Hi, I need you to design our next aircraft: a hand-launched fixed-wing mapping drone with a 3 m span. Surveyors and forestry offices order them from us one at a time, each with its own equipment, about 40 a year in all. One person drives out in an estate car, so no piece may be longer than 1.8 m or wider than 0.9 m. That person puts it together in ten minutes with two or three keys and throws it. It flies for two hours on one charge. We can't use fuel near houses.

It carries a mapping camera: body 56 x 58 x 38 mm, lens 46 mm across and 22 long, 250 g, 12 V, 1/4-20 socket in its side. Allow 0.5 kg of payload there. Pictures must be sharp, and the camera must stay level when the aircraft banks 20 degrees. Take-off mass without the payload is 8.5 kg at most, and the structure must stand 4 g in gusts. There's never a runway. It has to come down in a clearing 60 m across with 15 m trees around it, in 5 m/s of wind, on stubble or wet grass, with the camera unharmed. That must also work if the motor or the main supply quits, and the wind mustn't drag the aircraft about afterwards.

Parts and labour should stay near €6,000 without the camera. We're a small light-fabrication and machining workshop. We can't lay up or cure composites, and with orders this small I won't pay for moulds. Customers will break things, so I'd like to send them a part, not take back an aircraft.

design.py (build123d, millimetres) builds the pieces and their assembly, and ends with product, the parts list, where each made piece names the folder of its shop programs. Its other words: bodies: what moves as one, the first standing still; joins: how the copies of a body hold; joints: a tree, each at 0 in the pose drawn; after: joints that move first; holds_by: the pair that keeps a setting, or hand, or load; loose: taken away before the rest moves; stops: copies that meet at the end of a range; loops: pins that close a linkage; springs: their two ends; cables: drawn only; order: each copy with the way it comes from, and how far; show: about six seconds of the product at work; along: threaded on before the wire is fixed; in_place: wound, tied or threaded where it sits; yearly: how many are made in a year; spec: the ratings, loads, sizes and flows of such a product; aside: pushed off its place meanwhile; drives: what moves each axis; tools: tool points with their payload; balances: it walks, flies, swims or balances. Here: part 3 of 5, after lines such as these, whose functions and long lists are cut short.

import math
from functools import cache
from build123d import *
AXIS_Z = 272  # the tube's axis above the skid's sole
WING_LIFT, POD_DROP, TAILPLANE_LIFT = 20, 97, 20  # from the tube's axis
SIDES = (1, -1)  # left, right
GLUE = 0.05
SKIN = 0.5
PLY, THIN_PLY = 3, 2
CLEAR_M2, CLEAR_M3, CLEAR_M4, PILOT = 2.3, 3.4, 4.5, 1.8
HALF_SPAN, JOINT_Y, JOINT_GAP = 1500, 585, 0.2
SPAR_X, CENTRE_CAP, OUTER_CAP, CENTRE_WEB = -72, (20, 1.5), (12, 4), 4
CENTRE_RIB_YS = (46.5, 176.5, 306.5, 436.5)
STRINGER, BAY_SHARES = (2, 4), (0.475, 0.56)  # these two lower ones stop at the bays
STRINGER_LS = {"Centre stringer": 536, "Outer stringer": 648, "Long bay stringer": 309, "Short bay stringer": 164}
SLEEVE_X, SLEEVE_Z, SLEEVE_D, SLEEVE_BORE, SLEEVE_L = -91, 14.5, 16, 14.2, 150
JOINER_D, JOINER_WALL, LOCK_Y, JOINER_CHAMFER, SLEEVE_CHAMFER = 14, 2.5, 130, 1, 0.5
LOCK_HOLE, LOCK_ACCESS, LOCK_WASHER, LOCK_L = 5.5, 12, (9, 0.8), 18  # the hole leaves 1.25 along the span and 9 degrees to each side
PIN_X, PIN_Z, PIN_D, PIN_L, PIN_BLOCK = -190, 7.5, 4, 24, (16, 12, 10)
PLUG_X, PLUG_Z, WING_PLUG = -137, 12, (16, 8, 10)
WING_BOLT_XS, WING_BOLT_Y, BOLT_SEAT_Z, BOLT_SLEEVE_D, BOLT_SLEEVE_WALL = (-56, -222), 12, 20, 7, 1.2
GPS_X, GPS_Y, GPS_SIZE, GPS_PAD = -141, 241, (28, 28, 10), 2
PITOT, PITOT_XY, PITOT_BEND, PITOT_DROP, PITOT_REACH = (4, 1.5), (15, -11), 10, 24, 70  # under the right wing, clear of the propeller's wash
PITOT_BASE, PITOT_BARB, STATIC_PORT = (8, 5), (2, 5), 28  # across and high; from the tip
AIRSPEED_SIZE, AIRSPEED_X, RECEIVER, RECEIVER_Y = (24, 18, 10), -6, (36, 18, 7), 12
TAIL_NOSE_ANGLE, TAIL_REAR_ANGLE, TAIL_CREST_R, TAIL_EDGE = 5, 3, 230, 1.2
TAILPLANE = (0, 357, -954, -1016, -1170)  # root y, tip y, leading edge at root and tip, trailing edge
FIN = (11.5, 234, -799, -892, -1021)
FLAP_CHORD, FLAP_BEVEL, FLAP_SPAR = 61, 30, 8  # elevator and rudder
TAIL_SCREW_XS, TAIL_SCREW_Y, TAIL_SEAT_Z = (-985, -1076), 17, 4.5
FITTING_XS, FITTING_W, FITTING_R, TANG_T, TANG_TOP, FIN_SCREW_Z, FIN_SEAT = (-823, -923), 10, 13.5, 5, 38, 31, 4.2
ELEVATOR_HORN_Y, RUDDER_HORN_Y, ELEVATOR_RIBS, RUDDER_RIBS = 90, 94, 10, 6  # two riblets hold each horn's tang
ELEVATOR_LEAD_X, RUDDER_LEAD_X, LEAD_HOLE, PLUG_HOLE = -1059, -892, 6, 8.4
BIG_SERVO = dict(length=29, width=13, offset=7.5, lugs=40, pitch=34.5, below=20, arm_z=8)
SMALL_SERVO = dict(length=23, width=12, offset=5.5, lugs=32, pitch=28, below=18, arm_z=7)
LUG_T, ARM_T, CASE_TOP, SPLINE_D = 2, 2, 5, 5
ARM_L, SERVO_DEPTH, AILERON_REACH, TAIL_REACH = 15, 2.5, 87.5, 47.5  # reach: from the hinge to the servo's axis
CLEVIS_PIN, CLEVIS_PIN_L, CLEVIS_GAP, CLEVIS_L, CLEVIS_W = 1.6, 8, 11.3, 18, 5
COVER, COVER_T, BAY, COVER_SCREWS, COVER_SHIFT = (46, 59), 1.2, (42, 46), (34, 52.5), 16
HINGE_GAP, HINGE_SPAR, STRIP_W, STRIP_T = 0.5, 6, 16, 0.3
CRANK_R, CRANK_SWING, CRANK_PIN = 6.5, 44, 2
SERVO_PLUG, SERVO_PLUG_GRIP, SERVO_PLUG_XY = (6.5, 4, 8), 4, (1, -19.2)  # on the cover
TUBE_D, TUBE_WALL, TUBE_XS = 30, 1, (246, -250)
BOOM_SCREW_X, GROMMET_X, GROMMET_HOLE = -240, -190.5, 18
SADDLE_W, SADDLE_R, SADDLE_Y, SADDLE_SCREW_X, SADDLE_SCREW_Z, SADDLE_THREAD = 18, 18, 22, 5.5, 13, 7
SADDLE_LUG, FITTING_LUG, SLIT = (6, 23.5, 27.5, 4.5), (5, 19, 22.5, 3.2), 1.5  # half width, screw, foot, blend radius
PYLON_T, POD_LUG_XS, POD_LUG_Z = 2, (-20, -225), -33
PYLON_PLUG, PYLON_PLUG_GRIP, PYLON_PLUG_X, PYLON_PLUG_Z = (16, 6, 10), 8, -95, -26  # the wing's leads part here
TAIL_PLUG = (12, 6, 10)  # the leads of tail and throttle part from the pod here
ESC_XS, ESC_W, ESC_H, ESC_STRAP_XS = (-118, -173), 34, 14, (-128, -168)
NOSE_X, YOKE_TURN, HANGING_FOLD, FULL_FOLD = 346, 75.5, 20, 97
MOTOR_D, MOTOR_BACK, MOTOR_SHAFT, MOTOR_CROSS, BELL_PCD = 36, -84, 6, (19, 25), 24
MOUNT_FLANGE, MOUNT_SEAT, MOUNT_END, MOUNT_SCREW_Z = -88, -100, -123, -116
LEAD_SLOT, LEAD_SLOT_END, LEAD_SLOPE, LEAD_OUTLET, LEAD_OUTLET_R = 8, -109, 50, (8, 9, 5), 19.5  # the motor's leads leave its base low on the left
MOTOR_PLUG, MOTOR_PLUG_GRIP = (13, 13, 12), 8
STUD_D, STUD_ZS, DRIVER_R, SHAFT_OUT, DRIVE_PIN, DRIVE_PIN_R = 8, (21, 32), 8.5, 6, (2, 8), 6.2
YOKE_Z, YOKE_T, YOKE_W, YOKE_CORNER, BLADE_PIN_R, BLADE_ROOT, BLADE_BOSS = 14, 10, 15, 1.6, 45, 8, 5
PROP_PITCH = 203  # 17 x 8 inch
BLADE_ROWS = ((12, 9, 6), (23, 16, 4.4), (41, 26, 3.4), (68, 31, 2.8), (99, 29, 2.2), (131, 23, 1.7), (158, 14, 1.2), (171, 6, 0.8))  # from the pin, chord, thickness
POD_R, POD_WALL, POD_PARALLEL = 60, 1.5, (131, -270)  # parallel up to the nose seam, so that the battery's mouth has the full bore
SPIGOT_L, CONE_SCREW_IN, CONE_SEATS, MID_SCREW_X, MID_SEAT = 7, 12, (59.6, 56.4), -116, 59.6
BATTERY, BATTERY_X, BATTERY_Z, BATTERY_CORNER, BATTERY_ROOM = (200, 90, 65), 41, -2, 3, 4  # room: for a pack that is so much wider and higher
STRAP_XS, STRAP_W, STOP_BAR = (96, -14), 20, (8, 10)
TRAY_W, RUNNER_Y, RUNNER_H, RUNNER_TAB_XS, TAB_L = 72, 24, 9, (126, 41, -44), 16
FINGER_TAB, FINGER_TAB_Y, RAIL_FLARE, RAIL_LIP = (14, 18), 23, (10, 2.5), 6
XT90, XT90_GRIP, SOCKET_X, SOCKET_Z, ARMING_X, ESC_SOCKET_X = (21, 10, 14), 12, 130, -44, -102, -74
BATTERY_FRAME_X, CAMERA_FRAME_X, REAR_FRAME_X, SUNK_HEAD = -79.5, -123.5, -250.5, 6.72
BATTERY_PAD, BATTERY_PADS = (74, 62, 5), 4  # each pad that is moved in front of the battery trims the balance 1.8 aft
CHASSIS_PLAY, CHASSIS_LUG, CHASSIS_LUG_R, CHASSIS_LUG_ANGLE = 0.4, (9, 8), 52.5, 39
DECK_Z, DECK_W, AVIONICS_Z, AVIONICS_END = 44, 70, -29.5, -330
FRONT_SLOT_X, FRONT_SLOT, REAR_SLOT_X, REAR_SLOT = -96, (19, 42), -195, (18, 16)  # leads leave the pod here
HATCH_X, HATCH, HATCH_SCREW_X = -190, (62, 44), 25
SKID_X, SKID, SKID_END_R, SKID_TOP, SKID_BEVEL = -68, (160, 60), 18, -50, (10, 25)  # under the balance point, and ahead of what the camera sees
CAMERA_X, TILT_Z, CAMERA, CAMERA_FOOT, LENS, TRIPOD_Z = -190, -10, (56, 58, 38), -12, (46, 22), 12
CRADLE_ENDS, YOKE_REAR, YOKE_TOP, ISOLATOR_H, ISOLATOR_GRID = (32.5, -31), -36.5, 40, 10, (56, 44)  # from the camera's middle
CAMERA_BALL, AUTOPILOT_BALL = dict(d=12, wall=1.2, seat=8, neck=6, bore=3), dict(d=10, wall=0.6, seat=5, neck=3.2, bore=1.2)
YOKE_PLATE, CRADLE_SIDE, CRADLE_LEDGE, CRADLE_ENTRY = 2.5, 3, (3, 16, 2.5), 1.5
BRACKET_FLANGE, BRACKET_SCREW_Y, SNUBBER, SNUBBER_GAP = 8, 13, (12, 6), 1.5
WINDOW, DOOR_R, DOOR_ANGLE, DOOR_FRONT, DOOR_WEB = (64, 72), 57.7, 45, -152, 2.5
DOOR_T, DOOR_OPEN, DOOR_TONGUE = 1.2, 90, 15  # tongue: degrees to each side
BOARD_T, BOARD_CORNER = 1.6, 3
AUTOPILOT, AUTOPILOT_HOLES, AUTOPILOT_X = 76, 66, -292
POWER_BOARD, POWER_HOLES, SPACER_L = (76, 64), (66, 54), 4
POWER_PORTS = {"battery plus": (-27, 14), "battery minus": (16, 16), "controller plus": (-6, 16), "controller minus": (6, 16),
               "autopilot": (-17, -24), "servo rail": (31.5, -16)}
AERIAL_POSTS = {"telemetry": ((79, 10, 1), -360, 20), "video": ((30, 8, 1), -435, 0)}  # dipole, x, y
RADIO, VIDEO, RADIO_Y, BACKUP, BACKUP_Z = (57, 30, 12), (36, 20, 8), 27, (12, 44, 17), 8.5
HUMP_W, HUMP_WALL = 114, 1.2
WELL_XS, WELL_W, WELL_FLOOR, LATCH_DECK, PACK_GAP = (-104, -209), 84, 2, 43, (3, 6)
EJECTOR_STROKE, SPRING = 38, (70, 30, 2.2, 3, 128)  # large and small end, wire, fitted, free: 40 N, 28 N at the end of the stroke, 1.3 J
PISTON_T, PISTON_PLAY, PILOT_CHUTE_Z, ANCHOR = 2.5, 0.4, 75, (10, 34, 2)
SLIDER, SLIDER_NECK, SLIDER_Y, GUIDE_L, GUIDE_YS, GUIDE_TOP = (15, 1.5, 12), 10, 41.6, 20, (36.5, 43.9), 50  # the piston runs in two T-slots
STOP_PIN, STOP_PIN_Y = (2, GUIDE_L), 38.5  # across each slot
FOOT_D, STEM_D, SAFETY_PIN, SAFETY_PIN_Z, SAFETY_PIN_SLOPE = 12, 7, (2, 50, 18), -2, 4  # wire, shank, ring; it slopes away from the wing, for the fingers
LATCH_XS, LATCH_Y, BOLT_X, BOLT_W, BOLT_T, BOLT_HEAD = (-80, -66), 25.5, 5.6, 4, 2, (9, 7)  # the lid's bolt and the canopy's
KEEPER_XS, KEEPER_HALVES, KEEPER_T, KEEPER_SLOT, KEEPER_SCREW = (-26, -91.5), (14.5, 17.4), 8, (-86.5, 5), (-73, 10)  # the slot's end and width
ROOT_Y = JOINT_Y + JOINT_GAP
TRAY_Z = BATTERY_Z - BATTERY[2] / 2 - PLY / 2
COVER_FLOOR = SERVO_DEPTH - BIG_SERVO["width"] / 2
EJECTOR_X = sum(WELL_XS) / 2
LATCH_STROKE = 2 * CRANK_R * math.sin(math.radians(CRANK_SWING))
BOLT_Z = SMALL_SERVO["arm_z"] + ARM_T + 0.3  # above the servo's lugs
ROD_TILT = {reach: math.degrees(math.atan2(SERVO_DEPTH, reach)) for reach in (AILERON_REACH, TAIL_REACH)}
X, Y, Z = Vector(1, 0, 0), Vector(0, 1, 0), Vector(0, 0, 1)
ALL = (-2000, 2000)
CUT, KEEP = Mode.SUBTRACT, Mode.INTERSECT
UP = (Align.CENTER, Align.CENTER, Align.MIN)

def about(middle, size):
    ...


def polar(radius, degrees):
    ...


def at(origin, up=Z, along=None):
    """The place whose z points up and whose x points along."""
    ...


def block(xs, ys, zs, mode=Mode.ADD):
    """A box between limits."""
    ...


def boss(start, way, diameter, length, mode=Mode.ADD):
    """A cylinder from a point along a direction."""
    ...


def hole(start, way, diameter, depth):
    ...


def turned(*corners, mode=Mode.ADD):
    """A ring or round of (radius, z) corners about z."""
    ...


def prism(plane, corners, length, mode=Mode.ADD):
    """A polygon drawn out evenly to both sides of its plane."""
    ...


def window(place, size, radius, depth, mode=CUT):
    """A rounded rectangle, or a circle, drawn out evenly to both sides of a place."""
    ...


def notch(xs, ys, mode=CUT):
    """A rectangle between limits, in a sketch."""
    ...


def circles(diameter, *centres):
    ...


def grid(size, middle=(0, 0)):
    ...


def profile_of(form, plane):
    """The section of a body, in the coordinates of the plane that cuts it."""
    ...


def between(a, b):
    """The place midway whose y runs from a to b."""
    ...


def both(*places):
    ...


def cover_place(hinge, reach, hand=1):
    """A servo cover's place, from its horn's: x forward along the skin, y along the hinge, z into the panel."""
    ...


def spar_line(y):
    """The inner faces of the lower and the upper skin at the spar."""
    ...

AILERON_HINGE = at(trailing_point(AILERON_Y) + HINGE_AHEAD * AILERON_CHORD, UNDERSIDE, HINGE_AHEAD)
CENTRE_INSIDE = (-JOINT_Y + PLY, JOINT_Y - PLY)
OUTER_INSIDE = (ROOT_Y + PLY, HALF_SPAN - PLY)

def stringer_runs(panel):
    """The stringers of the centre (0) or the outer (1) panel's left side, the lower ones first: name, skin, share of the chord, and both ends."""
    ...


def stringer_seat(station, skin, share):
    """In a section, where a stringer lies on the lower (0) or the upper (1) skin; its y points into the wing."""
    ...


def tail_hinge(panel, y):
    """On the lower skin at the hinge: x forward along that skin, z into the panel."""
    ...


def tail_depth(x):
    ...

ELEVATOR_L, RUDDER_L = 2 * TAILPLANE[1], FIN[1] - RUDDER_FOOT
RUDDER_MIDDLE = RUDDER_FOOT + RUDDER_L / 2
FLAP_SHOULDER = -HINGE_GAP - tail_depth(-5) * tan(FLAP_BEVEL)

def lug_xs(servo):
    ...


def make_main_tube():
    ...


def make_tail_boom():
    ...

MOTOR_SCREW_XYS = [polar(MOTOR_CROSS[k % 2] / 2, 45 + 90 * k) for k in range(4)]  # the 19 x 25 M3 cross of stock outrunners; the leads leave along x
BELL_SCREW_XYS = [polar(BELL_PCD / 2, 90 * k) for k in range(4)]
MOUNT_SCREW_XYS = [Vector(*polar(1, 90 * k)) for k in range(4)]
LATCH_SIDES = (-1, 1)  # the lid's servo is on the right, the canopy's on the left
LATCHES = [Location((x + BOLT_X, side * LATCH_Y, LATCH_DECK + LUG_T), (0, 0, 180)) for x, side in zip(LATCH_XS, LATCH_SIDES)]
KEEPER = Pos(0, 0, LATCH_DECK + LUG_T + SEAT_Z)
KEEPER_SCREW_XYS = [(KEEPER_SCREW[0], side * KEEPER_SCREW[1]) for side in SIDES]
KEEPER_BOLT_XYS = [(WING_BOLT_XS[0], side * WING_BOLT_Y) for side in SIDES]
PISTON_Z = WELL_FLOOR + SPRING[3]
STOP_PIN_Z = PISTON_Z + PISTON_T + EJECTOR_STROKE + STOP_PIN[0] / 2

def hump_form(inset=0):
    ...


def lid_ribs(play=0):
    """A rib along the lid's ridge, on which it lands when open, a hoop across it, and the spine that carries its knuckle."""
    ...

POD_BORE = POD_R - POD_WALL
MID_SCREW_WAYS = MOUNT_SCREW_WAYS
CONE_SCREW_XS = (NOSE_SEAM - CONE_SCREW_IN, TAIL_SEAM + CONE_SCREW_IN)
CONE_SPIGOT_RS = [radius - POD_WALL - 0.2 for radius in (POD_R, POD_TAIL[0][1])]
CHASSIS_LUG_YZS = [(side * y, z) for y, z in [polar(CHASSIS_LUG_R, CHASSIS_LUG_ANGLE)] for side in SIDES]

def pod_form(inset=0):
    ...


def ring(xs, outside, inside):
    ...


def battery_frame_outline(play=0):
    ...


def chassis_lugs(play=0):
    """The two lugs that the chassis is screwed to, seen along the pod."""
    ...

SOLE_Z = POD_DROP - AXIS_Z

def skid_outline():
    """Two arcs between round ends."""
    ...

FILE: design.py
def make_skid():
    """A streamlined keel of expanded polypropylene, 45 g/l and 115 deep. The heaviest landing, 7.8 kg at 5.7 m/s (127 J), crushes it by 66,
    at 25 g in the mean and 3.0 kN (38 g) at the end. It springs back, and keeps the camera's door off the ground. Its rear end is cut back, out of the camera's view."""
    rear, (back, rise) = SKID_X - SKID[0] / 2, SKID_BEVEL
    with BuildPart() as skid:
        extrude(Pos(0, 0, SOLE_Z) * skid_outline(), SKID_TOP - SOLE_Z)
        hole((SKID_X - SKID[0], 0, 0), X, 2 * (POD_R + GLUE), 2 * SKID[0])
        prism(Plane.XZ, [(rear - back, SOLE_Z + 2 * rise), (rear + 2 * back, SOLE_Z - rise), (rear - back, SOLE_Z - rise)], 2 * SKID[1], CUT)
    return skid.part


def make_battery_tray():
    with BuildPart() as tray:
        with BuildSketch():
            RectangleRounded(BATTERY[0], TRAY_W, 3)
            for side in SIDES:
                with Locations((BATTERY[0] / 2, side * FINGER_TAB_Y)):  # to pull it out by
                    SlotOverall(2 * FINGER_TAB[0], FINGER_TAB[1])
                circles(8, ((BATTERY[0] + FINGER_TAB[0]) / 2 - 1.5, side * FINGER_TAB_Y))
                for x in RUNNER_TAB_XS:
                    notch(about(x - BATTERY_X, TAB_L + 3 * GLUE), about(side * RUNNER_Y, PLY + 2 * GLUE))
            with GridLocations(BATTERY[0] / 3, 1, 3, 1):
                SlotOverall(50, 26, mode=CUT)
        extrude(amount=PLY / 2, both=True)
    return tray.part


def make_tray_runner():
    with BuildPart() as runner:
        with BuildSketch(Plane.XZ) as outline:
            notch(about(0, BATTERY[0]), (-PLY / 2 - GLUE, -PLY / 2 - RUNNER_H), Mode.ADD)
            chamfer(outline.vertices().group_by(Axis.Y)[0], 2)
            for x in RUNNER_TAB_XS:
                notch(about(x - BATTERY_X, TAB_L), (-PLY, PLY / 2 - 0.1), Mode.ADD)
            for x in STRAP_XS:
                notch(about(x - BATTERY_X, STRAP_W + 2), (0, -PLY / 2 - 1.5))
        extrude(amount=PLY / 2, both=True)
    return runner.part


def battery_frame_blank():
    with BuildPart() as frame:
        with BuildSketch(Plane.YZ):
            add(battery_frame_outline())
            for side in SIDES:
                with Locations((0, side * 50)):
                    RectangleRounded(36, 24, 3, mode=CUT)
            circles(CLEAR_M3, *grid(POWER_HOLES))
            circles(36, (0, 0))
        extrude(amount=PLY / 2, both=True)
    return frame.part


def make_battery_frame():
    with BuildPart() as frame:
        add(battery_frame_blank())
        with Locations(*(at((PLY / 2, y, z), -X) for y, z in grid(POWER_HOLES))):
            Cone(SUNK_HEAD / 2, 0, SUNK_HEAD / 2, align=UP, mode=CUT)
    return frame.part


def make_battery_pad():
    with BuildPart() as pad:
        with BuildSketch():
            RectangleRounded(*BATTERY_PAD[:2], 4)
            circles(36, (0, 0))
            circles(4, *grid(POWER_HOLES))  # for the board screws' key
        extrude(amount=BATTERY_PAD[2])
    return pad.part


DECK_TAB_YS, TRAY_TAB_YS = (24, -24), (26, -26)


def pod_frame():
    """A disc that passes the hatch's lip, with slots for the camera deck, a notch for leads, a window for the yoke's snubber and a track for the door's tongue."""
    Circle(POD_BORE - CHASSIS_PLAY)
    sweep = (-90 + DOOR_TONGUE + 3, -90 - DOOR_OPEN / 2, -90 - DOOR_OPEN - DOOR_TONGUE - 3)
    Polygon((0, 0), *(polar(200, angle) for angle in sweep[::-1]), align=None, mode=CUT)
    Circle(DOOR_R - DOOR_T - 0.4)
    notch((50, 70), ALL)
    with Locations((0, POD_BORE)):
        RectangleRounded(30, 2 * (POD_BORE - DECK_Z - PLY / 2), 3, mode=CUT)
    for y in DECK_TAB_YS:
        notch(about(y, 10 + 3 * GLUE), about(DECK_Z, PLY + 2 * GLUE))
    with Locations((0, TILT_Z + YOKE_TOP + SNUBBER[1] / 2)):
        RectangleRounded(*(size + 2 * SNUBBER_GAP for size in SNUBBER), 1, mode=CUT)


def make_camera_frame():
    with BuildPart() as frame:
        with BuildSketch(Plane.YZ):
            pod_frame()
            circles(68, (0, -14))
            circles(CLEAR_M3, *CHASSIS_LUG_YZS)
        extrude(amount=PLY / 2, both=True)
    return frame.part


def make_rear_frame():
    with BuildPart() as frame:
        with BuildSketch(Plane.YZ):
            pod_frame()
            notch(about(-SMALL_SERVO["offset"], SMALL_SERVO["length"] + 0.4), about(0, SMALL_SERVO["width"] + 0.4))
            circles(CLEAR_M2, *((y, 0) for y in lug_xs(SMALL_SERVO)))
            for y in TRAY_TAB_YS:
                notch(about(y, TAB_L + 3 * GLUE), about(AVIONICS_Z, PLY + 2 * GLUE))
            add(chassis_lugs(play=0.5), mode=CUT)
            circles(20, (34, 11), (-36, 11))
            circles(14, (0, -44))
        extrude(amount=PLY / 2, both=True)
    return frame.part


def make_camera_deck():
    xs = (CAMERA_FRAME_X - PLY / 2 - GLUE, REAR_FRAME_X + PLY / 2 + GLUE)
    with BuildPart() as deck:
        with BuildSketch():
            notch(xs, about(0, DECK_W), Mode.ADD)
            for y in DECK_TAB_YS:
                notch((xs[0] + PLY, xs[1] - PLY), about(y, 10), Mode.ADD)
            circles(CAMERA_BALL["neck"], *grid(ISOLATOR_GRID, (CAMERA_X, 0)))
            with Locations(*((x, 0) for x in about(REAR_SLOT_X, 52))):
                SlotOverall(36, 24, mode=CUT)
        extrude(amount=PLY / 2, both=True)
    return deck.part


def make_avionics_tray():
    front = REAR_FRAME_X - PLY / 2 - GLUE
    with BuildPart() as tray:
        with BuildSketch():
            add(profile_of(pod_form(POD_WALL + CHASSIS_PLAY), Plane.XY.offset(AVIONICS_Z - PLY / 2)))
            notch((front, AVIONICS_END), ALL, KEEP)
            for y in TRAY_TAB_YS:
                notch((front, front + PLY), about(y, TAB_L), Mode.ADD)
            circles(AUTOPILOT_BALL["neck"], *grid((AUTOPILOT_HOLES, AUTOPILOT_HOLES), (AUTOPILOT_X, 0)))
        extrude(amount=PLY / 2, both=True)
    return tray.part


SERVO_STACK = SMALL_SERVO["arm_z"] + ARM_T  # from a small servo's lugs to the face of its arm
DOOR_X = REAR_FRAME_X - PLY / 2 + SERVO_STACK
BEARING, FRONT_BEARING, BEARING_PLAY = (3, 10, 4), (17, 26, 5), 0.03  # ball bearings 623 and 6803
JOURNAL_XS = (CRADLE_ENDS[0] + 0.5, CRADLE_ENDS[0] + 0.5 + FRONT_BEARING[2])
TILT_SERVO_X = JOURNAL_XS[1] + 0.3 + SERVO_STACK
BRACKET_SCREW_XYS = [((JOURNAL_XS[0] + TILT_SERVO_X) / 2, side * BRACKET_SCREW_Y) for side in SIDES]


def crank_outline():
    """A small servo's arm."""
    with BuildSketch() as outline:
        SlotCenterPoint((CRANK_R / 2, 0), (CRANK_R, 0), SPLINE_D + 0.6)
    return outline.sketch


def gimbal_leg(xs):
    prism(Plane.YZ.offset(sum(xs) / 2), [(9, -15), (18, YOKE_TOP), (-18, YOKE_TOP), (-9, -15)], abs(xs[0] - xs[1]))


def make_camera_yoke():
    """About the middle of the tilt axis. In a landing its two snubbers meet the frames before the isolators are overstretched."""
    rear = YOKE_REAR - BEARING[2] - 1
    with BuildPart() as yoke:
        block((TILT_SERVO_X, rear), about(0, ISOLATOR_GRID[1] + 12), (YOKE_TOP, YOKE_TOP + YOKE_PLATE))
        for xs in ((ISOLATOR_GRID[0] / 2, CAMERA_FRAME_X + PLY / 2 - CAMERA_X), (-ISOLATOR_GRID[0] / 2, REAR_FRAME_X - PLY / 2 - CAMERA_X)):
            block(xs, about(0, SNUBBER[0]), (YOKE_TOP, YOKE_TOP + SNUBBER[1]))
        window(Pos(0, 0, YOKE_TOP), (ISOLATOR_GRID[0], 28), 6, 20)
        gimbal_leg((YOKE_REAR, rear))
        block(JOURNAL_XS, about(0, 8), (YOKE_TOP, YOKE_TOP - 2))  # key for the bracket
        for places, diameter in ((grid(ISOLATOR_GRID), CAMERA_BALL["neck"]), (BRACKET_SCREW_XYS, 3.2)):
            for x, y in places:
                hole((x, y, YOKE_TOP), Z, diameter, 5)
        hole((rear, 0, 0), X, BEARING[1] + BEARING_PLAY, BEARING[2])
        hole((rear, 0, 0), X, BEARING[1] - 1.6, 10)
        hole((YOKE_REAR, 0, TRIPOD_Z), -X, 8, 10)
    return yoke.part


def make_tilt_bracket():
    """The yoke's front leg: it carries the cradle's front bearing, and ahead of that the servo."""
    rear, wall = JOURNAL_XS[0], TILT_SERVO_X - 4.5
    with BuildPart() as bracket:
        gimbal_leg((TILT_SERVO_X, wall))
        boss((rear, 0, 0), X, FRONT_BEARING[1] + 5, TILT_SERVO_X - rear)
        block((rear, wall), about(0, 34), (YOKE_TOP - BRACKET_FLANGE, YOKE_TOP))
        block(JOURNAL_XS, about(0, 8.4), (YOKE_TOP, YOKE_TOP - 2.3), CUT)
        hole((rear, 0, 0), X, FRONT_BEARING[1] + BEARING_PLAY, FRONT_BEARING[2])
        hole((rear, 0, 0), X, FRONT_BEARING[1] - 2, wall - rear)
        block((TILT_SERVO_X, wall - 2), about(0, SMALL_SERVO["width"] + 0.4), about(SMALL_SERVO["offset"], SMALL_SERVO["length"] + 0.4), CUT)
        for z in lug_xs(SMALL_SERVO):
            hole((TILT_SERVO_X, 0, -z), -X, PILOT, 5)
        for x, y in BRACKET_SCREW_XYS:
            hole((x, y, YOKE_TOP), -Z, 2.4, BRACKET_FLANGE)
    return bracket.part


def make_camera_cradle():
    """The camera goes in through the belly's window, up to two ledges; its screw faces the hatch. The servo's pin only turns the cradle, in a slot."""
    front, rear = CRADLE_ENDS
    foot, top, pocket = CAMERA_FOOT + 1, CAMERA_FOOT + CAMERA[2], (CAMERA[0] + 0.6, CAMERA[1] + 0.6)
    with BuildPart() as cradle:
        block((front, rear), about(0, CAMERA[1] + 2 * CRADLE_SIDE), (foot, TRIPOD_Z + 7))
        fillet(cradle.edges().filter_by(Axis.Z), 2)
        block(about(0, pocket[0]), about(-0.3, pocket[1]), ALL, CUT)
        chamfer(cradle.faces().sort_by(Axis.Z)[0].inner_wires()[0].edges(), CRADLE_ENTRY)
        for side, end in zip(SIDES, CRADLE_ENDS):
            block((end, side * pocket[0] / 2), about(0, CRADLE_LEDGE[1]), (TRIPOD_Z, top))
            block((end, side * (CAMERA[0] / 2 - CRADLE_LEDGE[0])), about(0, CRADLE_LEDGE[1]), (top, top + CRADLE_LEDGE[2]))
        window(at((0, -CAMERA[1] / 2, 4), Y, X), (40, 18), 5, 10)
        boss((front, 0, 0), X, FRONT_BEARING[0] + 2.4, JOURNAL_XS[0] - front)
        boss((front, 0, 0), X, FRONT_BEARING[0] - BEARING_PLAY, JOURNAL_XS[1] - front)
        chamfer(cradle.faces().sort_by(Axis.X)[-1].edges(), 0.5)
        block((JOURNAL_XS[1] - 3, JOURNAL_XS[1]), about(0, CRANK_PIN + 0.2), (CRANK_R - 2, FRONT_BEARING[0]), CUT)
        boss((rear, 0, 0), -X, 7, rear - YOKE_REAR - 0.5)
        boss((rear, 0, 0), -X, 4.8, rear - YOKE_REAR + 1)
        hole((rear + 2, 0, 0), -X, 2.4, 12)
        hole((0, CAMERA[1] / 2, TRIPOD_Z), Y, 6.6, CRADLE_SIDE)
        hole((rear, 0, TRIPOD_Z), X, 6.6, 5)  # in line with the yoke's, for the door's screw
    return cradle.part


def door_sector(xs, inside, angle):
    with BuildPart() as sector:
        add(ring(xs, DOOR_R, inside))
        prism(Plane.YZ.offset(DOOR_X), [(0, 0), polar(99, -90 - angle), polar(99, -90 + angle)], 300, KEEP)
    return sector.part


def make_camera_door():
    """Its tongues run between the frames and the shell, so that a push on the door doesn't bend the servo's shaft."""
    with BuildPart() as door:
        add(door_sector((DOOR_FRONT, DOOR_X), DOOR_R - DOOR_T, DOOR_ANGLE))
        add(door_sector((CAMERA_FRAME_X + PLY / 2, REAR_FRAME_X - PLY / 2), DOOR_R - DOOR_T, DOOR_TONGUE))
        add(door_sector((DOOR_X + DOOR_WEB, DOOR_X), CRANK_R + 5, DOOR_ANGLE))
        boss((DOOR_X, 0, 0), X, 2 * CRANK_R + 12, DOOR_WEB)
        hole((DOOR_X, 0, -38), X, 26, DOOR_WEB)
        hole((DOOR_X, 0, 0), X, CLEAR_M2, 5)
        hole((DOOR_X, -CRANK_R, 0), X, CRANK_PIN + 0.1, 5)
    return door.part


def board(size, holes, wires=()):
    with BuildPart() as piece:
        with BuildSketch():
            RectangleRounded(*size, BOARD_CORNER)
            circles(3.2, *grid(holes))
            for wire in wires:
                circles(4.4, wire)
        extrude(amount=BOARD_T)
    return piece.part


def make_power_board():
    return board(POWER_BOARD, POWER_HOLES, [place for port, place in POWER_PORTS.items() if port.endswith(("plus", "minus"))])


def make_autopilot_board():
    return board((AUTOPILOT, AUTOPILOT), (AUTOPILOT_HOLES, AUTOPILOT_HOLES))


# ================================================================ Bought parts

CAP_HEADS = {3: (5.5, 3, 2.5), 4: (7, 4, 3)}  # ISO 4762: across, high, key
BUTTON_HEADS = {3: (5.7, 1.65, 2), 4: (7.6, 2.2, 2.5)}  # ISO 7380
PAN_HEADS = {1.6: (3.2, 1.3), 2: (4, 1.6), 2.2: (4.2, 1.83), 2.9: (5.5, 2.41)}  # ISO 7045 and tapping screws
TRIPOD_THREAD, TRIPOD_PITCH, TRIPOD_L = 6.35, 1.27, 8  # 1/4-20 UNC


def shank(d, length):
    return [(0, -length), (0.38 * d, -length), (d / 2, 0.12 * d - length), (d / 2, 0)]


def hexagon(z, across_flats, height, mode):
    with BuildSketch(Plane.XY.offset(z)) as outline:
        RegularPolygon(across_flats / 2, 6, major_radius=False)
    extrude(outline.sketch, height, mode=mode)


def make_cap_screw(d, length):
    across, high, key = CAP_HEADS[d]
    with BuildPart() as screw:
        turned(*shank(d, length), (across / 2, 0), (across / 2, 0.9 * high), (0.45 * across, high), (0, high))
        hexagon(high, key, -0.55 * high, CUT)
    return screw.part


def make_button_screw(d, length):
    across, high, key = BUTTON_HEADS[d]
    with BuildPart() as screw:
        turned(*shank(d, length), (across / 2, 0), (across / 2, 0.15 * high), (0.42 * across, 0.6 * high), (0.23 * across, high), (0, high))
        hexagon(high, key, -0.6 * high, CUT)
    return screw.part


def make_lock_screw():
    """A button head screw with a captive washer, from the washer's face."""
    across, high = LOCK_WASHER
    with BuildPart() as screw:
        add(make_button_screw(3, LOCK_L).moved(Pos(0, 0, high)))
        boss((0, 0, 0), Z, across, high)
    return screw.part


def make_pan_screw(d, length, pointed=False):
    across, high = PAN_HEADS[d]
    tip = [(0, -length), (0.1 * d, -length), (d / 2, 0.8 * d - length), (d / 2, 0)] if pointed else shank(d, length)
    with BuildPart() as screw:
        turned(*tip, (across / 2, 0), (across / 2, 0.55 * high), (across / 3, high), (0, high))
        for size in ((d, 0.5), (0.5, d)):
            block(about(0, size[0]), about(0, size[1]), (0.4 * high, high), CUT)
    return screw.part

def make_sunk_screw(length):
    """M3, from the top of its head."""
    with BuildPart() as screw:
        turned(*shank(3, length)[:-1], (1.5, 1.5 - SUNK_HEAD / 2), (SUNK_HEAD / 2, 0), (0, 0))
        hexagon(0, 2, -1.1, CUT)
    return screw.part


def make_nut(d, across_flats, height, collar=0):
    with BuildPart() as nut:
        hexagon(0, across_flats, height, Mode.ADD)
        if collar:
            boss((0, 0, height), Z, across_flats - 0.4, collar)
        hole((0, 0, 0), Z, d, height + collar)
    return nut.part


def make_ring(outside, bore, height):
    """Washer, spacer, insert or bearing ring, standing on z = 0."""
    with BuildPart() as piece:
        turned((bore / 2, 0), (outside / 2, 0), (outside / 2, height), (bore / 2, height))
    return piece.part


def make_insert(d, insert):
    with BuildPart() as piece:
        turned((d / 2, 0), (insert[0] / 2, 0), (insert[0] / 2, -insert[1]), (d / 2, -insert[1]))
    return piece.part


def make_pin(d, length, way=1):
    """A dowel pin; with way = -1, a threaded rod."""
    with BuildPart() as pin:
        boss((0, 0, 0), way * Z, d, length)
        chamfer(pin.edges().filter_by(GeomType.CIRCLE), d / 10)
    return pin.part


def make_tripod_screw():
    with BuildPart() as screw:
        turned(*shank(TRIPOD_THREAD, TRIPOD_L), (5.2, 0), (5.2, 2), (4, 3.3), (0, 3.3))
        hexagon(3.3, 4, -2, CUT)
    return screw.part


def make_servo(servo):
    """About its output's axis; z = 0 is the upper face of the lugs."""
    middle = -servo["offset"]
    with BuildPart() as case:
        block(about(middle, servo["length"]), about(0, servo["width"]), (-servo["below"], CASE_TOP))
        fillet(case.edges().filter_by(Axis.Z), 1)
        block(about(middle, servo["lugs"]), about(0, servo["width"] - 3), (-LUG_T, 0))
        boss((0, 0, CASE_TOP), Z, servo["width"] - 2, 1.4)
        hole((0, 0, 0), Z, SPLINE_D + 0.1, 10)
        for x in lug_xs(servo):
            hole((x, 0, 0), -Z, 2.4, LUG_T)
    return case.part


def make_servo_arm():
    with BuildPart() as arm:
        with BuildSketch(Plane.XY.offset(BIG_SERVO["arm_z"])):
            SlotCenterPoint((ARM_L / 2, 0), (ARM_L, 0), 4.4)
            Circle(4)
            circles(CLEVIS_PIN + 0.1, (ARM_L, 0))
        extrude(amount=ARM_T)
        boss((0, 0, 0.1), Z, SPLINE_D, BIG_SERVO["arm_z"])
    return arm.part


def make_servo_crank():
    with BuildPart() as crank:
        extrude(Pos(0, 0, SMALL_SERVO["arm_z"]) * crank_outline(), ARM_T)
        boss((0, 0, 0.1), Z, SPLINE_D, SMALL_SERVO["arm_z"])
        boss((CRANK_R, 0, SERVO_STACK), Z, CRANK_PIN, BOLT_T + 0.4)
        hole((0, 0, SERVO_STACK), -Z, 2, 5)
    return crank.part


def make_clevis():
    """About its pin, which screws into the far cheek; the rod leaves along x."""
    barrel = CLEVIS_GAP - 1.3
    with BuildPart() as clevis:
        with BuildSketch(Plane.XZ):
            SlotCenterPoint((barrel / 2, 0), (barrel, 0), 4)
        extrude(amount=CLEVIS_W / 2, both=True)
        block((-5, barrel - 1), about(0, ARM_T + 0.2), (-5, 5), CUT)
        boss((barrel, 0, 0), X, 4.2, CLEVIS_L - barrel)
        hole((barrel, 0, 0), X, 2, CLEVIS_L)
        hole((0, 0, 0), Y, CLEVIS_PIN + 0.1, CLEVIS_W)
        hole((0, 0, 0), -Y, CLEVIS_PIN, CLEVIS_W)
    return clevis.part


STATOR_ZS = (MOTOR_BACK + 12, -12)


def make_motor_stator():
    """Air enters between the arms of its base, and the leads leave its side."""
    back, front = STATOR_ZS
    core = MOTOR_D / 2 - 3
    with BuildPart() as stator:
        turned((0, MOTOR_BACK), (MOTOR_D / 2, MOTOR_BACK), (MOTOR_D / 2, MOTOR_BACK + 8), (6, MOTOR_BACK + 8), (6, back), (core, back), (core, front),
               (6, front), (6, front + 4), (0, front + 4))
        hole((0, 0, MOTOR_BACK + 2), Z, MOTOR_SHAFT + 0.1, -MOTOR_BACK)
        with Locations((0, 0, (back + front) / 2)), PolarLocations(core - 1.5, 12):
            Box(7, 1.6, front - back, mode=CUT)
        with Locations((0, 0, MOTOR_BACK + 3)), PolarLocations(core, 3, 90, 270):
            Box(12, 9, 5, align=UP, mode=CUT)
        window(Pos(LEAD_OUTLET_R, 0, MOTOR_BACK + LEAD_OUTLET[2] / 2), LEAD_OUTLET[:2], 2, LEAD_OUTLET[2], Mode.ADD)
        for x, y in MOTOR_SCREW_XYS:
            hole((x, y, MOTOR_BACK), Z, 3, 8)
    return stator.part


def make_motor_rotor():
    """The slots behind its bell fling the cooling air out."""
    back, front = STATOR_ZS
    shaft, can = MOTOR_SHAFT / 2, MOTOR_D / 2
    with BuildPart() as rotor:
        turned((0, MOTOR_BACK + 2.1), (shaft, MOTOR_BACK + 2.1), (shaft, front + 4.1), (can - 1.2, front + 4.1), (can - 1.2, back - 3),
               (can, back - 3), (can, -1), (can - 1, 0), (shaft, 0), (shaft, SHAFT_OUT), (0, SHAFT_OUT))
        with Locations((0, 0, (back + front) / 2)), PolarLocations(can - 1.8, 14):
            Box(1.8, 5, front - back)
        with Locations((0, 0, front + 2.2)), PolarLocations(can, 6):
            Box(8, 10, 3, mode=CUT)
        for x, y in BELL_SCREW_XYS:
            hole((x, y, 0), -Z, 3, 6)
    return rotor.part


def make_blade():
    """About its pin, reaching along x, for a right-handed propeller that pulls along z. The heel stops it when open, the shoulder when folded."""
    cos, sin = polar(1, FULL_FOLD)
    with BuildPart() as blade:
        for reach, chord, thickness in ((BLADE_BOSS + 2.5, BLADE_ROOT - 0.4, 7), *BLADE_ROWS):
            pitch = math.degrees(math.atan2(PROP_PITCH, 2 * math.pi * (BLADE_PIN_R + reach))) if reach > BLADE_ROWS[0][0] else 0
            with BuildSketch(Plane.YZ.offset(reach)):
                Ellipse(chord / 2, thickness / 2, rotation=pitch)
        loft()
        with BuildPart() as eye:
            boss((0, -BLADE_ROOT / 2, 0), Y, 2 * BLADE_BOSS - 1, BLADE_ROOT)
            chamfer(eye.edges().filter_by(GeomType.CIRCLE), 1)
        block((0, BLADE_BOSS + 2.6), about(0, BLADE_ROOT), (-3, 3.7))
        block((0, BLADE_BOSS + 2.6), about(0, BLADE_ROOT - 2 * YOKE_CORNER), (0, -BLADE_BOSS * sin - YOKE_T / 2 * cos))
        block((-BLADE_BOSS, 0), about(0, BLADE_ROOT - 2 * YOKE_CORNER), (0.8, BLADE_BOSS - 0.5))
        hole((0, -BLADE_ROOT / 2, 0), Y, 3.06, BLADE_ROOT)
    return blade.part


def make_case(size, radius=1.5):
    """A small electronic unit, standing on z = 0."""
    with BuildPart() as case:
        Box(*size, align=UP)
        fillet(case.edges().filter_by(Axis.Z), radius)
    return case.part


def make_speed_controller():
    with BuildPart() as controller:
        block(ESC_XS, about(0, ESC_W), (-TUBE_D / 2, -TUBE_D / 2 - ESC_H))
        fillet(controller.edges().filter_by(Axis.X), 2)
        with Locations((sum(ESC_XS) / 2, 0, -TUBE_D / 2 - ESC_H)), GridLocations(1, 4, 1, 7):
            Box(ESC_XS[0] - ESC_XS[1], 2, 5, mode=CUT)
    return controller.part


def strap(discs, width):
    """A band 1 thick round (y, z, radius) discs, listed anticlockwise."""
    with BuildPart() as band:
        for grow, mode in ((1, Mode.ADD), (0, CUT)):
            corners = []
            for (y0, z0, r0), (y1, z1, r1) in zip(discs, discs[1:] + discs[:1]):
                out = math.degrees(math.atan2(z1 - z0, y1 - y0) - math.acos((r0 - r1) / math.hypot(y1 - y0, z1 - z0)))
                corners += [Vector(y, z) + Vector(*polar(r + grow, out)) for y, z, r in ((y0, z0, r0), (y1, z1, r1))]
            with BuildSketch(Plane.YZ):
                with BuildLine():
                    for start, end, onward in zip(corners[::2], corners[1::2], corners[2::2] + corners[:1]):
                        Line(start, end)
                        TangentArc(end, onward, tangent=end - start)
                make_face()
            extrude(amount=width / 2, both=True, mode=mode)
    return band.part


def make_controller_strap():
    y, top, foot = ESC_W / 2 - 2, -TUBE_D / 2 - 2, -TUBE_D / 2 - ESC_H + 2
    return strap([(0, 0, TUBE_D / 2), (-y, top, 2), (-y, foot, 2), (y, foot, 2), (y, top, 2)], 10)


def make_battery_strap():
    y, z = BATTERY[1] / 2 - BATTERY_CORNER, BATTERY[2] / 2 - BATTERY_CORNER
    left = [(y, z, BATTERY_CORNER), (y, -z, BATTERY_CORNER), (TRAY_W / 2, TRAY_Z - BATTERY_Z - PLY / 2, 0.02)]
    return strap([(-y, z, r) for y, z, r in left] + left[::-1], STRAP_W)


def make_battery():
    with BuildPart() as battery:
        Box(*BATTERY)
        fillet(battery.edges().filter_by(Axis.X), BATTERY_CORNER)
    return battery.part


def make_socket(size):
    """A keyed socket; its mouth is at z = 0 and its body below."""
    with BuildPart() as socket:
        block(about(0, size[0]), about(0, size[1]), (-size[2], 0))
        add(plug_nose(size, 0.1), mode=CUT)
    return socket.part


def plug_nose(size, play=0):
    with BuildPart() as nose:
        walls = 0.3 * size[1]
        block(about(0, size[0] - walls + play), about(0, size[1] - walls + play), (-size[2] / 2 - play, 0))
        chamfer(nose.edges().filter_by(Axis.Z).group_by(Axis.X)[-1], walls / 2)
    return nose.part


def make_plug(size, grip):
    with BuildPart() as plug:
        block(about(0, size[0]), about(0, size[1]), (0, grip))
        add(plug_nose(size))
    return plug.part


def make_grommet(outside, wall, opening, radius):
    """In an opening on top of a round wall along x, whose curve its lips follow."""
    top = Pos(0, 0, outside)
    with BuildPart() as rim:
        add(ring((-30, 30), outside, outside - wall))
        window(top, opening, radius, outside)
    with BuildPart() as grommet:
        add(ring((-30, 30), outside + 1, outside - wall - 1))
        window(top, [side + 1.6 for side in opening], radius + 0.8, outside, KEEP)
        add(rim, mode=CUT)
        window(top, [side - 2 for side in opening], radius - 1, outside)
    return grommet.part


def make_isolator(ball, under, over):
    """A hollow ball that stands on one plate and carries another; a barb snaps through each."""
    r, seat, neck, bore = (ball[size] / 2 for size in ("d", "seat", "neck", "bore"))
    barb, middle = 1.5, ISOLATOR_H / 2
    with BuildPart() as isolator:
        with BuildSketch(Plane.XZ):
            with BuildLine():
                belly = ThreePointArc((seat, 1), (r, middle), (seat, ISOLATOR_H - 1))
                for z, out, plate in ((0, -1, under), (ISOLATOR_H, 1, over)):
                    corners = [(seat, -1), (seat, 0), (neck, 0), (neck, plate), (neck + 0.8, plate), (neck - 0.2, plate + barb), (bore, plate + barb), (bore, -middle)]
                    Polyline([(radius, z + out * beyond) for radius, beyond in corners])
            make_face()
            circles(2 * (belly.radius - ball["wall"]), belly.arc_center)
        revolve(axis=Axis.Z)
    return isolator.part


def make_camera():
    with BuildPart() as camera:
        block(about(0, CAMERA[0]), about(0, CAMERA[1]), (CAMERA_FOOT, CAMERA_FOOT + CAMERA[2]))
        fillet(camera.edges().filter_by(Axis.X), 3)
        r, end = LENS[0] / 2, CAMERA_FOOT - LENS[1]
        turned((0, CAMERA_FOOT), (r + 2, CAMERA_FOOT), (r + 2, CAMERA_FOOT - 5), (r, CAMERA_FOOT - 6), (r, end), (r - 3, end), (r - 10, end + 4),
               (0, end + 2))
        hole((0, CAMERA[1] / 2, TRIPOD_Z), -Y, TRIPOD_THREAD, 6.5)
    return camera.part


def packed(zs):
    """What fills the well between two heights, in the wing's coordinates."""
    with BuildPart() as pack:
        block((WELL_XS[0] - PACK_GAP[0], WELL_XS[1] + PACK_GAP[0]), about(0, WELL_W - 2 * PACK_GAP[1]), zs)
        fillet(pack.edges().filter_by(Axis.Z), 10)
        add(hump_form(HUMP_WALL + 0.1), mode=KEEP)
        add(lid_ribs(play=0.4), mode=CUT)
    return pack.part


def make_parachute():
    return packed((PISTON_Z + PISTON_T, PILOT_CHUTE_Z))


def make_pilot_chute():
    return packed((PILOT_CHUTE_Z, 100))


def make_pitot_probe():
    """Bent forward under its base. One barb leads to the tip, the other to the static ports."""
    with BuildPart() as probe:
        with BuildLine(Plane.XZ):
            FilletPolyline((0, 0), (0, -PITOT_DROP), (PITOT_REACH, -PITOT_DROP), radius=PITOT_BEND)
        with BuildSketch():
            Circle(PITOT[0] / 2)
            Circle(PITOT[1] / 2, mode=CUT)
        sweep()
        boss((0, 0, -COVER_T), Z, PITOT_BASE[0], PITOT_BASE[1] + COVER_T)
        for side in SIDES:
            boss((0, side * PITOT_BASE[0] / 4, PITOT_BASE[1]), Z, *PITOT_BARB)
            hole((0, side * PITOT_BASE[0] / 4, PITOT_BASE[1]), Z, 1.2, PITOT_BARB[1])
            hole((PITOT_REACH - STATIC_PORT, side * PITOT[0] / 2, -PITOT_DROP), -side * Y, 0.8, 0.7)
    return probe.part


def make_ejector_spring():
    """Conical, and drawn as the room that its nested coils fill."""
    large, small, wire, fitted, free = SPRING
    with BuildPart() as spring:
        turned((large / 2, 0), (large / 2, wire), (small / 2, fitted), (small / 2 - wire, fitted), (small / 2 - wire, fitted - wire), (large / 2 - wire, 0))
    return spring.part


def make_safety_pin():
    """From its tip along y; its ring carries the streamer."""
    wire, length, ring_d = SAFETY_PIN
    with BuildPart() as pin:
        boss((0, 0, 0), Y, wire, length + wire / 2)
        chamfer(pin.faces().sort_by(Axis.Y)[0].edges(), 0.5)
        with Locations((0, length + ring_d / 2, 0)):
            Torus((ring_d - wire) / 2, 0.55 * wire)
    return pin.part


# ================================================================ Places

LEVEL = Pos(0, 0, AXIS_Z)
WING = LEVEL * Pos(0, 0, WING_LIFT)
POD = LEVEL * Pos(0, 0, -POD_DROP)
STAB = LEVEL * Pos(0, 0, TAILPLANE_LIFT)
UPRIGHT = LEVEL * Rot(90, 0, 0)  # the fin
NOSE = LEVEL * at((NOSE_X, 0, 0), X, -Z)
HUB, MOTOR_BASE = NOSE * Rot(0, 0, -YOKE_TURN), NOSE * Rot(0, 0, 45)
GIMBAL = POD * Pos(CAMERA_X, 0, TILT_Z)
HALF_TURN = Rot(0, 0, 180)


def point(place, *local):
    return (place * Pos(*local)).position


def way(place, local=Z):
    return point(place, local) - place.position


def placed(piece, *places):
    return [place * piece for place in places]


def outer_cap_place(number):
    """Along the lower (0) or the upper (1) skin."""
    shift = (OUTER_CAP[1] / 2 + GLUE) * SIDES[number]
    return WING * between(*(Vector(SPAR_X, y, spar_line(y)[number] + shift) for y in (ROOT_Y + 0.2, OUTER_INSIDE[1] - 0.2)))


def stringer_place(skin, share, ends):
    """Its z points out of the skin that it lies on."""
    seats = [stringer_seat(y, skin, share) for y in ends]
    middles = [point(seat, 0, STRINGER[1] / 2, 0) for seat in seats]
    a, b = (Vector(middle.X, y, middle.Y) for middle, y in zip(middles, ends))
    out = -way(seats[0], Y) - way(seats[1], Y)
    across = (b - a).cross(Vector(out.X, 0, out.Y))
    return WING * at((a + b) / 2, across.cross(b - a), across)


def flap_places(hinge):
    """A built-up control surface's skin on the hinge's side, and the one on the bevel's."""
    middle = (FLAP_SHOULDER - FLAP_CHORD) / 2
    return (hinge * Pos(-(FLAP_CHORD + HINGE_GAP) / 2, 0, SKIN / 2),
            hinge * Location((middle, 0, tail_depth(middle)), (0, -2 * TAIL_REAR_ANGLE, 0)) * Pos(0, 0, -SKIN / 2))


def riblet_places(hinge, length, count, horn_y):
    """Evenly spaced; the one nearest the horn gives way to a pair that flanks its tang."""
    ys = [(length - THIN_PLY) * (k / (count - 2) - 0.5) for k in range(count - 1)]
    ys.remove(min(ys, key=lambda y: abs(y - horn_y)))
    return [hinge * Pos(0, y, 0) for y in sorted([*ys, *about(horn_y, ARM_T + THIN_PLY + 2 * GLUE)])]


CENTRE_RIBS = both(*(WING * Pos(0, y, 0) for y in CENTRE_RIB_YS))
STRINGERS = [dict(name=name, panel=panel, side=side, skin=skin, place=place) for panel in (0, 1) for name, skin, share, ends in stringer_runs(panel)
             for side, place in enumerate(both(stringer_place(skin, share, ends)), 1)]
STRINGER_PLACES = {name: [stringer["place"] for stringer in STRINGERS if stringer["name"] == name] for name in STRINGER_LS}
CENTRE_CAPS = [WING * Pos(SPAR_X, 0, z + side * (CENTRE_CAP[1] / 2 + GLUE)) for z, side in zip(spar_line(JOINT_Y), SIDES)]
SLEEVE_YS = (JOINT_Y - SLEEVE_L / 2, ROOT_Y + SLEEVE_L / 2)
SLEEVES = both(WING * Pos(SLEEVE_X, SLEEVE_YS[0], SLEEVE_Z) * HALF_TURN, WING * Pos(SLEEVE_X, SLEEVE_YS[1], SLEEVE_Z))
SLEEVES[2:] = [place * HALF_TURN for place in SLEEVES[2:]]
FILLERS = both(*(WING * Pos(SLEEVE_X, y, SLEEVE_Z) for y in SLEEVE_YS))
PIN_BLOCKS = both(*(WING * Pos(PIN_X, y, PIN_Z) for y in (CENTRE_INSIDE[1] - PIN_BLOCK[1] / 2 - GLUE, OUTER_INSIDE[0] + PIN_BLOCK[1] / 2 + GLUE)))
LOCK_SCREWS = both(WING * at((SLEEVE_X, JOINT_Y - LOCK_Y, SLEEVE_Z - SLEEVE_D / 2), -Z, X))
JOINERS = [WING * Location((SLEEVE_X, side * (JOINT_Y + JOINT_GAP / 2), SLEEVE_Z), (0, 0, turn)) for side, turn in zip(SIDES, (0, 180))]
WING_PLUGS = [WING * at((PLUG_X, side * JOINT_Y, PLUG_Z), side * Y, X) for side in SIDES]
GPS, PITOT_BAY = both(WING * Pos(GPS_X, GPS_Y, 0))
AIRSPEED, RECEIVER_PLACE = PITOT_BAY * Pos(AIRSPEED_X, PITOT_XY[1], 0), PITOT_BAY * Pos(0, RECEIVER_Y, 0)

AILERONS = both(WING * AILERON_HINGE)
ELEVATOR, RUDDER = STAB * tail_hinge(TAILPLANE, 0), UPRIGHT * tail_hinge(FIN, RUDDER_MIDDLE)
RIBLETS = [*riblet_places(ELEVATOR, ELEVATOR_L, ELEVATOR_RIBS, ELEVATOR_HORN_Y),
           *riblet_places(RUDDER, RUDDER_L, RUDDER_RIBS, RUDDER_HORN_Y - RUDDER_MIDDLE)]
LINKAGES = {"left aileron": (AILERONS[0], AILERON_REACH, 1), "right aileron": (AILERONS[1], AILERON_REACH, -1),
            "elevator": (STAB * tail_hinge(TAILPLANE, ELEVATOR_HORN_Y), TAIL_REACH, 1),
            "rudder": (UPRIGHT * tail_hinge(FIN, RUDDER_HORN_Y), TAIL_REACH, 1)}  # horn, reach, hand
HORNS = [horn for horn, reach, hand in LINKAGES.values()]
COVERS = [cover_place(*linkage) for linkage in LINKAGES.values()]
SERVOS = [horn * at((reach, -hand * (BIG_SERVO["arm_z"] + ARM_T / 2), SERVO_DEPTH), hand * Y, X) for horn, reach, hand in LINKAGES.values()]
SERVO_PLUGS = [cover * at((*SERVO_PLUG_XY, COVER_FLOOR + SERVO_PLUG[0] / 2), -X, Z) for cover in COVERS]
ARMS = [servo * Rot(0, 0, 90 * hand) for servo, (horn, reach, hand) in zip(SERVOS, LINKAGES.values())]
ROD_ENDS = [(horn * Location((0, 0, -ARM_L), (0, -ROD_TILT[reach], 0)),
             horn * Location((reach, 0, SERVO_DEPTH - ARM_L), (0, 180 - ROD_TILT[reach], 0)))
            for horn, reach, hand in LINKAGES.values()]
CLEVISES = [end for ends in ROD_ENDS for end in ends]
CLEVIS_SCREWS = [end * at((0, CLEVIS_W / 2, 0), Y) for end in CLEVISES]
CLEVIS_NUTS = [end * at((0, -CLEVIS_W / 2, 0), -Y, X) for end in CLEVISES]
RODS = [ends[0] * at((CLEVIS_GAP, 0, 0), -X) for ends in ROD_ENDS]
COVER_SCREW_PLACES = [cover * at((x, y, -COVER_T), -Z) for cover in (*COVERS, GPS, PITOT_BAY) for x, y in grid(COVER_SCREWS)]
TILT_SERVO, DOOR_SERVO = GIMBAL * at((TILT_SERVO_X, 0, 0), -X, -Z), POD * at((REAR_FRAME_X - PLY / 2, 0, 0), X, Y)
LATCH_SERVOS = [WING * latch for latch in LATCHES]
SMALL_SERVOS = [*LATCH_SERVOS, TILT_SERVO, DOOR_SERVO]
CRANKS = [servo * Rot(0, 0, turn) for servo, turn in zip(SMALL_SERVOS, (*(side * CRANK_SWING for side in LATCH_SIDES), 180, 180))]
LATCH_BOLTS = [servo * Location((BOLT_X, side * LATCH_STROKE / 2, BOLT_Z), (0, 0, 90 - side * 90)) for servo, side in zip(LATCH_SERVOS, LATCH_SIDES)]
SERVO_SCREWS = [*(servo * Pos(x, 0, 0) for servo in SERVOS for x in lug_xs(BIG_SERVO)),
                *(servo * Pos(x, 0, 0) for servo in LATCH_SERVOS for x in lug_xs(SMALL_SERVO)),
                *(TILT_SERVO * at((x, 0, -LUG_T), -Z) for x in lug_xs(SMALL_SERVO))]
KEEPER_SCREW_PLACES = [WING * KEEPER * Pos(x, y, KEEPER_T) for x, y in KEEPER_SCREW_XYS]
EJECTOR = WING * Pos(EJECTOR_X, 0, 0)
SPRING_FOOT, SAFETY = EJECTOR * Pos(0, 0, WELL_FLOOR), EJECTOR * Pos(0, 0, SAFETY_PIN_Z) * Rot(-SAFETY_PIN_SLOPE, 0, 0) * Pos(0, -FOOT_D / 2 - 2, 0)
STOP_PINS = [EJECTOR * at((-GUIDE_L / 2, side * STOP_PIN_Y, STOP_PIN_Z), X) for side in SIDES]

SADDLES = [LEVEL * Pos(x, 0, 0) for x in WING_BOLT_XS]
FITTINGS = [LEVEL * Pos(x, 0, 0) for x in FITTING_XS]
PINCH_SCREWS = [clamp * at((0, -lug[0], -lug[1]), -Y) for clamps, lug in ((SADDLES, SADDLE_LUG), (FITTINGS, FITTING_LUG)) for clamp in clamps]
PYLON_SCREWS = both(*(saddle * at((side * SADDLE_SCREW_X, SADDLE_Y + PYLON_T, SADDLE_SCREW_Z), Y) for saddle in SADDLES for side in SIDES))
POD_LUGS = both(*(LEVEL * at((x, SADDLE_Y, POD_LUG_Z), Y) for x in POD_LUG_XS))
FRONT_WING_BOLTS = [WING * KEEPER * Pos(x, y, KEEPER_T) for x, y in KEEPER_BOLT_XYS]
REAR_WING_BOLTS = both(WING * Pos(WING_BOLT_XS[1], WING_BOLT_Y, BOLT_SEAT_Z + ANCHOR[2]))
PYLON_PLUGS = both(LEVEL * Pos(PYLON_PLUG_X, SADDLE_Y - GLUE - PYLON_PLUG[1] / 2, PYLON_PLUG_Z))
BOOM_GROMMETS = [LEVEL * Pos(RUDDER_LEAD_X, 0, 0), LEVEL * at((ELEVATOR_LEAD_X, 0, 0), Y, X)]
TAIL_SCREWS = both(*(STAB * Pos(x, TAIL_SCREW_Y, TAIL_SEAT_Z) for x in TAIL_SCREW_XS))
FIN_SCREWS = [UPRIGHT * Pos(x, FIN_SCREW_Z, FIN_SEAT) for x in FITTING_XS]
BOOM_SCREWS = both(LEVEL * at((BOOM_SCREW_X, TUBE_D / 2, 0), Y))
HOUSING_SCREWS = [MOTOR_BASE * at(out * TUBE_D / 2 + Z * MOUNT_SCREW_Z, out) for out in MOUNT_SCREW_XYS]
MOTOR_SOCKET = NOSE * Pos(0, 0, MOUNT_END - MOTOR_PLUG_GRIP)
MOTOR_SCREWS = [MOTOR_BASE * at((x, y, z), -Z) for (x, y), z in zip(MOTOR_SCREW_XYS, 2 * (MOUNT_END, MOUNT_FLANGE))]
BLADE_PINS = [HUB * Rot(0, 0, turn) * Pos(BLADE_PIN_R, 0, YOKE_Z + YOKE_T / 2) for turn in (0, 180)]
BLADE_FOLDS = {"hanging blade": HANGING_FOLD, "folded blade": FULL_FOLD}

POD_SEATS = [*((X * MID_SCREW_X, out, POD_BORE - 0.15, MID_SEAT) for out in MID_SCREW_WAYS),
             *((X * x, side * Y, spigot, seat) for x, spigot, seat in zip(CONE_SCREW_XS, CONE_SPIGOT_RS, CONE_SEATS) for side in SIDES),
             *((X * x, Y, POD_BORE, MID_SEAT) for x in about(HATCH_X, 2 * HATCH_SCREW_X))]  # on the axis, outward, insert, screw
POD_INSERTS = [POD * at(start + out * insert, out) for start, out, insert, screw in POD_SEATS]
POD_SCREWS = [POD * at(start + out * screw, out) for start, out, insert, screw in POD_SEATS]
TRAY = POD * Pos(BATTERY_X, 0, TRAY_Z)
POWER = POD * at((BATTERY_FRAME_X - PLY / 2 - SPACER_L, 0, 0), -X, -Y)
POWER_POSTS = [POWER * Pos(x, y, 0) for x, y in grid(POWER_HOLES)]
PILOT_BOARD = POD * Pos(AUTOPILOT_X, 0, AVIONICS_Z + PLY / 2 + ISOLATOR_H)
CAMERA_ISOLATORS = [GIMBAL * Pos(x, y, YOKE_TOP + YOKE_PLATE) for x, y in grid(ISOLATOR_GRID)]
AUTOPILOT_ISOLATORS = [PILOT_BOARD * Pos(x, y, -ISOLATOR_H) for x, y in grid((AUTOPILOT_HOLES, AUTOPILOT_HOLES))]
UNDER_TRAY = POD * at((AUTOPILOT_X, 0, AVIONICS_Z - PLY / 2), -Z, X)
BACKUP_PLACE = POD * Pos(REAR_FRAME_X - PLY / 2 - BACKUP[0] / 2, 0, BACKUP_Z)
BATTERY_SOCKET, ARMING_SOCKET = POD * at((SOCKET_X, 0, SOCKET_Z), X, Y), POD * at((ARMING_X, POD_R, 0), Y, Z)
ESC_SOCKET, TAIL_SOCKET = POD * at((ESC_SOCKET_X, 0, POD_R), Z, Y), POD * Pos(REAR_SLOT_X, 0, DECK_Z + PLY / 2 + TAIL_PLUG[2])
CHASSIS_INSERTS = [POD * at((CAMERA_FRAME_X - PLY / 2, y, z), X) for y, z in CHASSIS_LUG_YZS]
PIVOT, JOURNAL = GIMBAL * at((YOKE_REAR - 1, 0, 0), -X), GIMBAL * at((JOURNAL_XS[0], 0, 0), X)
AERIALS = {name: POD * at((x, y, 0), X, Z) for name, (size, x, y) in AERIAL_POSTS.items()}


if __name__ == "__main__":
    assembly = Compound(children=[
        *placed(make_main_tube(), LEVEL),  # Main tube
        *placed(make_tail_boom(), LEVEL),  # Tail boom
